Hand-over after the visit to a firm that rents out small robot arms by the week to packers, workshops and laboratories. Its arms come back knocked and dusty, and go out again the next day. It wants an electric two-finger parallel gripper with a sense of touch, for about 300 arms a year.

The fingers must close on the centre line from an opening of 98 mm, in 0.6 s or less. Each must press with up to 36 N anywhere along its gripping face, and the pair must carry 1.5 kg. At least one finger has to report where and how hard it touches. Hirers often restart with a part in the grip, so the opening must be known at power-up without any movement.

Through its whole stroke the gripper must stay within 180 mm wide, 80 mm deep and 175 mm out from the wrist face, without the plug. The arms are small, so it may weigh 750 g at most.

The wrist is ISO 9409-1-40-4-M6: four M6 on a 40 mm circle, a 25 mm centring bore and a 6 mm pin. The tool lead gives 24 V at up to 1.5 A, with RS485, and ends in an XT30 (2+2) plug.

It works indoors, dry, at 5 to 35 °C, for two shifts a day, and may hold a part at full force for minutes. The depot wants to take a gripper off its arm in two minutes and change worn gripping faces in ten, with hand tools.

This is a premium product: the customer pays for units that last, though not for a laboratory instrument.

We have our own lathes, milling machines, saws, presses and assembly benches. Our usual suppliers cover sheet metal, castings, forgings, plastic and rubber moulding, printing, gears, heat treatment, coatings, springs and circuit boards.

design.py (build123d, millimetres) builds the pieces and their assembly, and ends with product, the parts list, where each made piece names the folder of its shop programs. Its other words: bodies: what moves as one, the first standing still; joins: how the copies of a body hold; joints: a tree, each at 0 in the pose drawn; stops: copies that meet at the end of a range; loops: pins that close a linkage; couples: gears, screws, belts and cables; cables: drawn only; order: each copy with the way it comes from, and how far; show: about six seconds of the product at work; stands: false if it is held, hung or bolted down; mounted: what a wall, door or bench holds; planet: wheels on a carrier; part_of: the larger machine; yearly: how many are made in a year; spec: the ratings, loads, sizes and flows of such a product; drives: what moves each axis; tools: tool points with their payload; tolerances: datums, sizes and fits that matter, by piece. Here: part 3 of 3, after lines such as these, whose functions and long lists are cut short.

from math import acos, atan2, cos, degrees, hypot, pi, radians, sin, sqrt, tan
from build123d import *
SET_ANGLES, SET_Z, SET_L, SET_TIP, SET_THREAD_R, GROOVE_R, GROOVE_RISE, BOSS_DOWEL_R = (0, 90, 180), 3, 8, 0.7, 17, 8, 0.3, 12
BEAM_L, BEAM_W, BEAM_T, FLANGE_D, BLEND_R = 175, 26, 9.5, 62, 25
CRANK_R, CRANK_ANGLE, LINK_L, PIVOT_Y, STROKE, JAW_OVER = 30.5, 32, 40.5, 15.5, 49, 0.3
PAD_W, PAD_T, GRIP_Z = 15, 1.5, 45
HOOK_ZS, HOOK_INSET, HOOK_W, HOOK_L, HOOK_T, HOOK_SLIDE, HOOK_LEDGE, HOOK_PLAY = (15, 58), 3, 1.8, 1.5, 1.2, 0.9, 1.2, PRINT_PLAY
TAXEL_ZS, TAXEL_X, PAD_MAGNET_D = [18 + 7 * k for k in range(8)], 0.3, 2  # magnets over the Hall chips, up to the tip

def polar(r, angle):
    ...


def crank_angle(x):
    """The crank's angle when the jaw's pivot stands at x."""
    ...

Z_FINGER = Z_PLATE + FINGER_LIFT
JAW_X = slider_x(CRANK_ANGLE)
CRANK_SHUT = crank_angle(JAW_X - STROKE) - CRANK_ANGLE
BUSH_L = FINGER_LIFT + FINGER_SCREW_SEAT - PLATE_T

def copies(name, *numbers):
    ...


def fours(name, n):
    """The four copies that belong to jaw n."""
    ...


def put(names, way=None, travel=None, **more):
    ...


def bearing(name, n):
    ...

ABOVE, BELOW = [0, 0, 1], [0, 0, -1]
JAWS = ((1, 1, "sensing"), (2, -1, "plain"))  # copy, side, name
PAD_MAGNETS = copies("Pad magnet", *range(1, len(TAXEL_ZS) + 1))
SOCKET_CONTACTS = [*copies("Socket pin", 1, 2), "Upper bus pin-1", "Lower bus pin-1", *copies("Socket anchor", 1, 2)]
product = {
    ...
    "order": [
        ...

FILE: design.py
        *[{"group": f"planet {n}", "steps": [put(f"Planet gear-{n}"), put(bearing("Planet", n), BELOW, 8), put(f"Planet pin-{n}", BELOW, 12)]} for n in (1, 2, 3)],
        {"group": "carrier", "steps": [put("Planet carrier-1"), put("Dowel-2", ABOVE, 8), *[put(f"@planet {n}", BELOW, 12) for n in (1, 2, 3)]]},
        put("@carrier", BELOW, 50), put("Gear cover-1", BELOW, 35),  # the teeth are greased before the cover goes in
        {"group": "rotor", "steps": [put("Rotor shaft-1"), put("Rotor bell-1", ABOVE, 8), put("Rotor-1", BELOW, 25), put("Sun pinion-1", ABOVE, 12)]},
        {"group": "driver", "steps": [put("Driver board-1"), put("Phase connector-1", ABOVE, 6), put("Link connector-2", BELOW, 6)]},
        {"group": "counter", "steps": [put("Counter wheel-1"), put("Counter magnet-1", BELOW, 6)]},
        {"group": "counter pin", "steps": [put("Counter pin-1"), put(bearing("Counter", 1), BELOW, 6), put("@counter", BELOW, 8)]},
        {"group": "motor", "steps": [
            put("Stator carrier-1"), put(["Stator-1", "Stator winding-1"], ABOVE, 18), put(bearing("Rotor", 1), ABOVE, 20), put(["Bearing spacer-1", "Shaft spacer-1"], ABOVE, 15),
            put(bearing("Rotor", 2), ABOVE, 10), put("@rotor", ABOVE, 25), put("Magnet holder-1", BELOW, 15),
            put("Encoder magnet-1", BELOW, 10), put("@counter pin", BELOW, 15), put("@driver", BELOW, 10), put(copies("Board screw", 5, 6, 7, 8), BELOW, 12)]},
        put("@motor", BELOW, 40),
        *[put(copies("Side screw", 2 * k + 1, 2 * k + 2), way, 10) for k, way in enumerate(([0, -1, 0], [1, 0, 0], [0, 1, 0], [-1, 0, 0]))],
        {"group": "controller", "steps": [put("Controller board-1"), put(["Socket-1", *SOCKET_CONTACTS], ABOVE, 8), put(["Link connector-1", "Sensor connector-1"], ABOVE, 6)]},
        {"group": "base", "steps": [put("Base cup-1"), put("@controller", ABOVE, 20), put(copies("Board screw", 1, 2, 3, 4), ABOVE, 20), put("Cable lug-1", ABOVE, 22)]},
        put("@base", BELOW, 15), put(copies("Cup screw", 1, 2, 3, 4), BELOW, 25),
        put("Wire cover-1", ABOVE, 50), put("Beam-1", ABOVE, 20), put(copies("Flange screw", *range(1, 7)), ABOVE, 30),
        put("Crank-1", ABOVE, 20), put(copies("Crank screw", 1, 2, 3, 4), ABOVE, 18),
        put(["Rail-1", *copies("Carriage", 1, 2)], ABOVE, 15),
        put(copies("Rail screw", *range(1, 7)), ABOVE, 15, aside={"Carriage-1": [-STROKE, 0, 0], "Carriage-2": [STROKE, 0, 0]}),
        *[step for n, side, name in JAWS for step in (
            {"group": f"{name} carrier", "steps": [put(f"Finger carrier-{n}"), put([f"Pivot pin-{n}", f"Dowel-{n + 2}"], ABOVE, 14)]},
            {"group": f"{name} link", "steps": [put(f"Link-{n}"), *[put(bearing("Link", 4 * n - k), BELOW, 10) for k in range(4)], put(f"@{name} carrier", ABOVE, 12)]},
            put(f"@{name} link", ABOVE, 12), put(f"Pivot shim-{n}", ABOVE, 6), put(f"Pivot screw-{n}", ABOVE, 16),
            {"group": f"{name} finger", "steps": [put(f"Finger-{n}"), put(fours("Finger sleeve", n), path=[[0, 0, BUSH_L], [side, 0, 0], [0, 0, 70]]),
                                                  *([put("Lead guide-1", BELOW, 8)] if n == 1 else [])]},
            put(f"@{name} finger", ABOVE, 12), put(fours("Finger screw", n), ABOVE, 80),
            *([{"group": "sensor", "steps": [put("Sensor board-1"), put("Sensor connector-2", [1, 0, 0], 6)]}] if n == 1 else []),
            {"group": f"{name} pad", "steps": [put(f"Pad plate-{n}"), put(f"Pad-{n}", in_place="poured"), put(f"Plate insert-{n}", [side, 0, 0], 8),
                                               *([put(PAD_MAGNETS, [1, 0, 0], 8)] if n == 1 else []), put("@sensor" if n == 1 else "Blank insert-1", [side, 0, 0], 8)]},
            # The sensor lead is drawn out of its loop and locked in its socket before the module goes in
            put(f"@{name} pad", path=[[0, 0, HOOK_SLIDE], [-10 * side, 0, 0]]), put(f"Plate screw-{n}", [side, 0, 0], 20))],
        # In use the boss is screwed to the wrist first, and the gripper is set into it
        {"group": "boss", "steps": [put("Mounting boss-1"), put("Dowel-5", ABOVE, 8)]},
        put("@boss", BELOW, 12), *[put(f"Set screw-{k}", [*polar(1, a), 0], 20) for k, a in enumerate(SET_ANGLES, 1)],
    ],
    "show": [{"move": {"crank": CRANK_SHUT}, "seconds": 1.6}, {"move": {"crank": 0}, "seconds": 0.8},
             {"move": {"crank": crank_angle(JAW_X - STROKE + 20) - CRANK_ANGLE}, "seconds": 1.2},
             {"move": {"crank": CRANK_SHUT}, "seconds": 1.2}, {"move": {"crank": 0}, "seconds": 1.2}],
    "stands": False, "mounted": ["Mounting boss-1"], "part_of": "robot arm",
    "spec": {
        "size": [BEAM_L, 67, 150],
        "grams": 660,
        "volts": 24, "watts": 32, "mates": [["Mounting boss-1", "PCD 40"]],
        "work": [{"drive": "crank", "by": "motor", "out": f"{name} jaw", "travel": STROKE, "newtons": 36, "rated": 3000} for _, _, name in JAWS],
        "loads": [{"on": f"Pad-{n}", "newtons": 36, "way": [side, 0, 0], "at": [side * STROKE, 0, Z_FINGER + z]} for (n, side, _), z in zip(JAWS, (GRIP_Z, TAXEL_ZS[-1]))],
    },
}
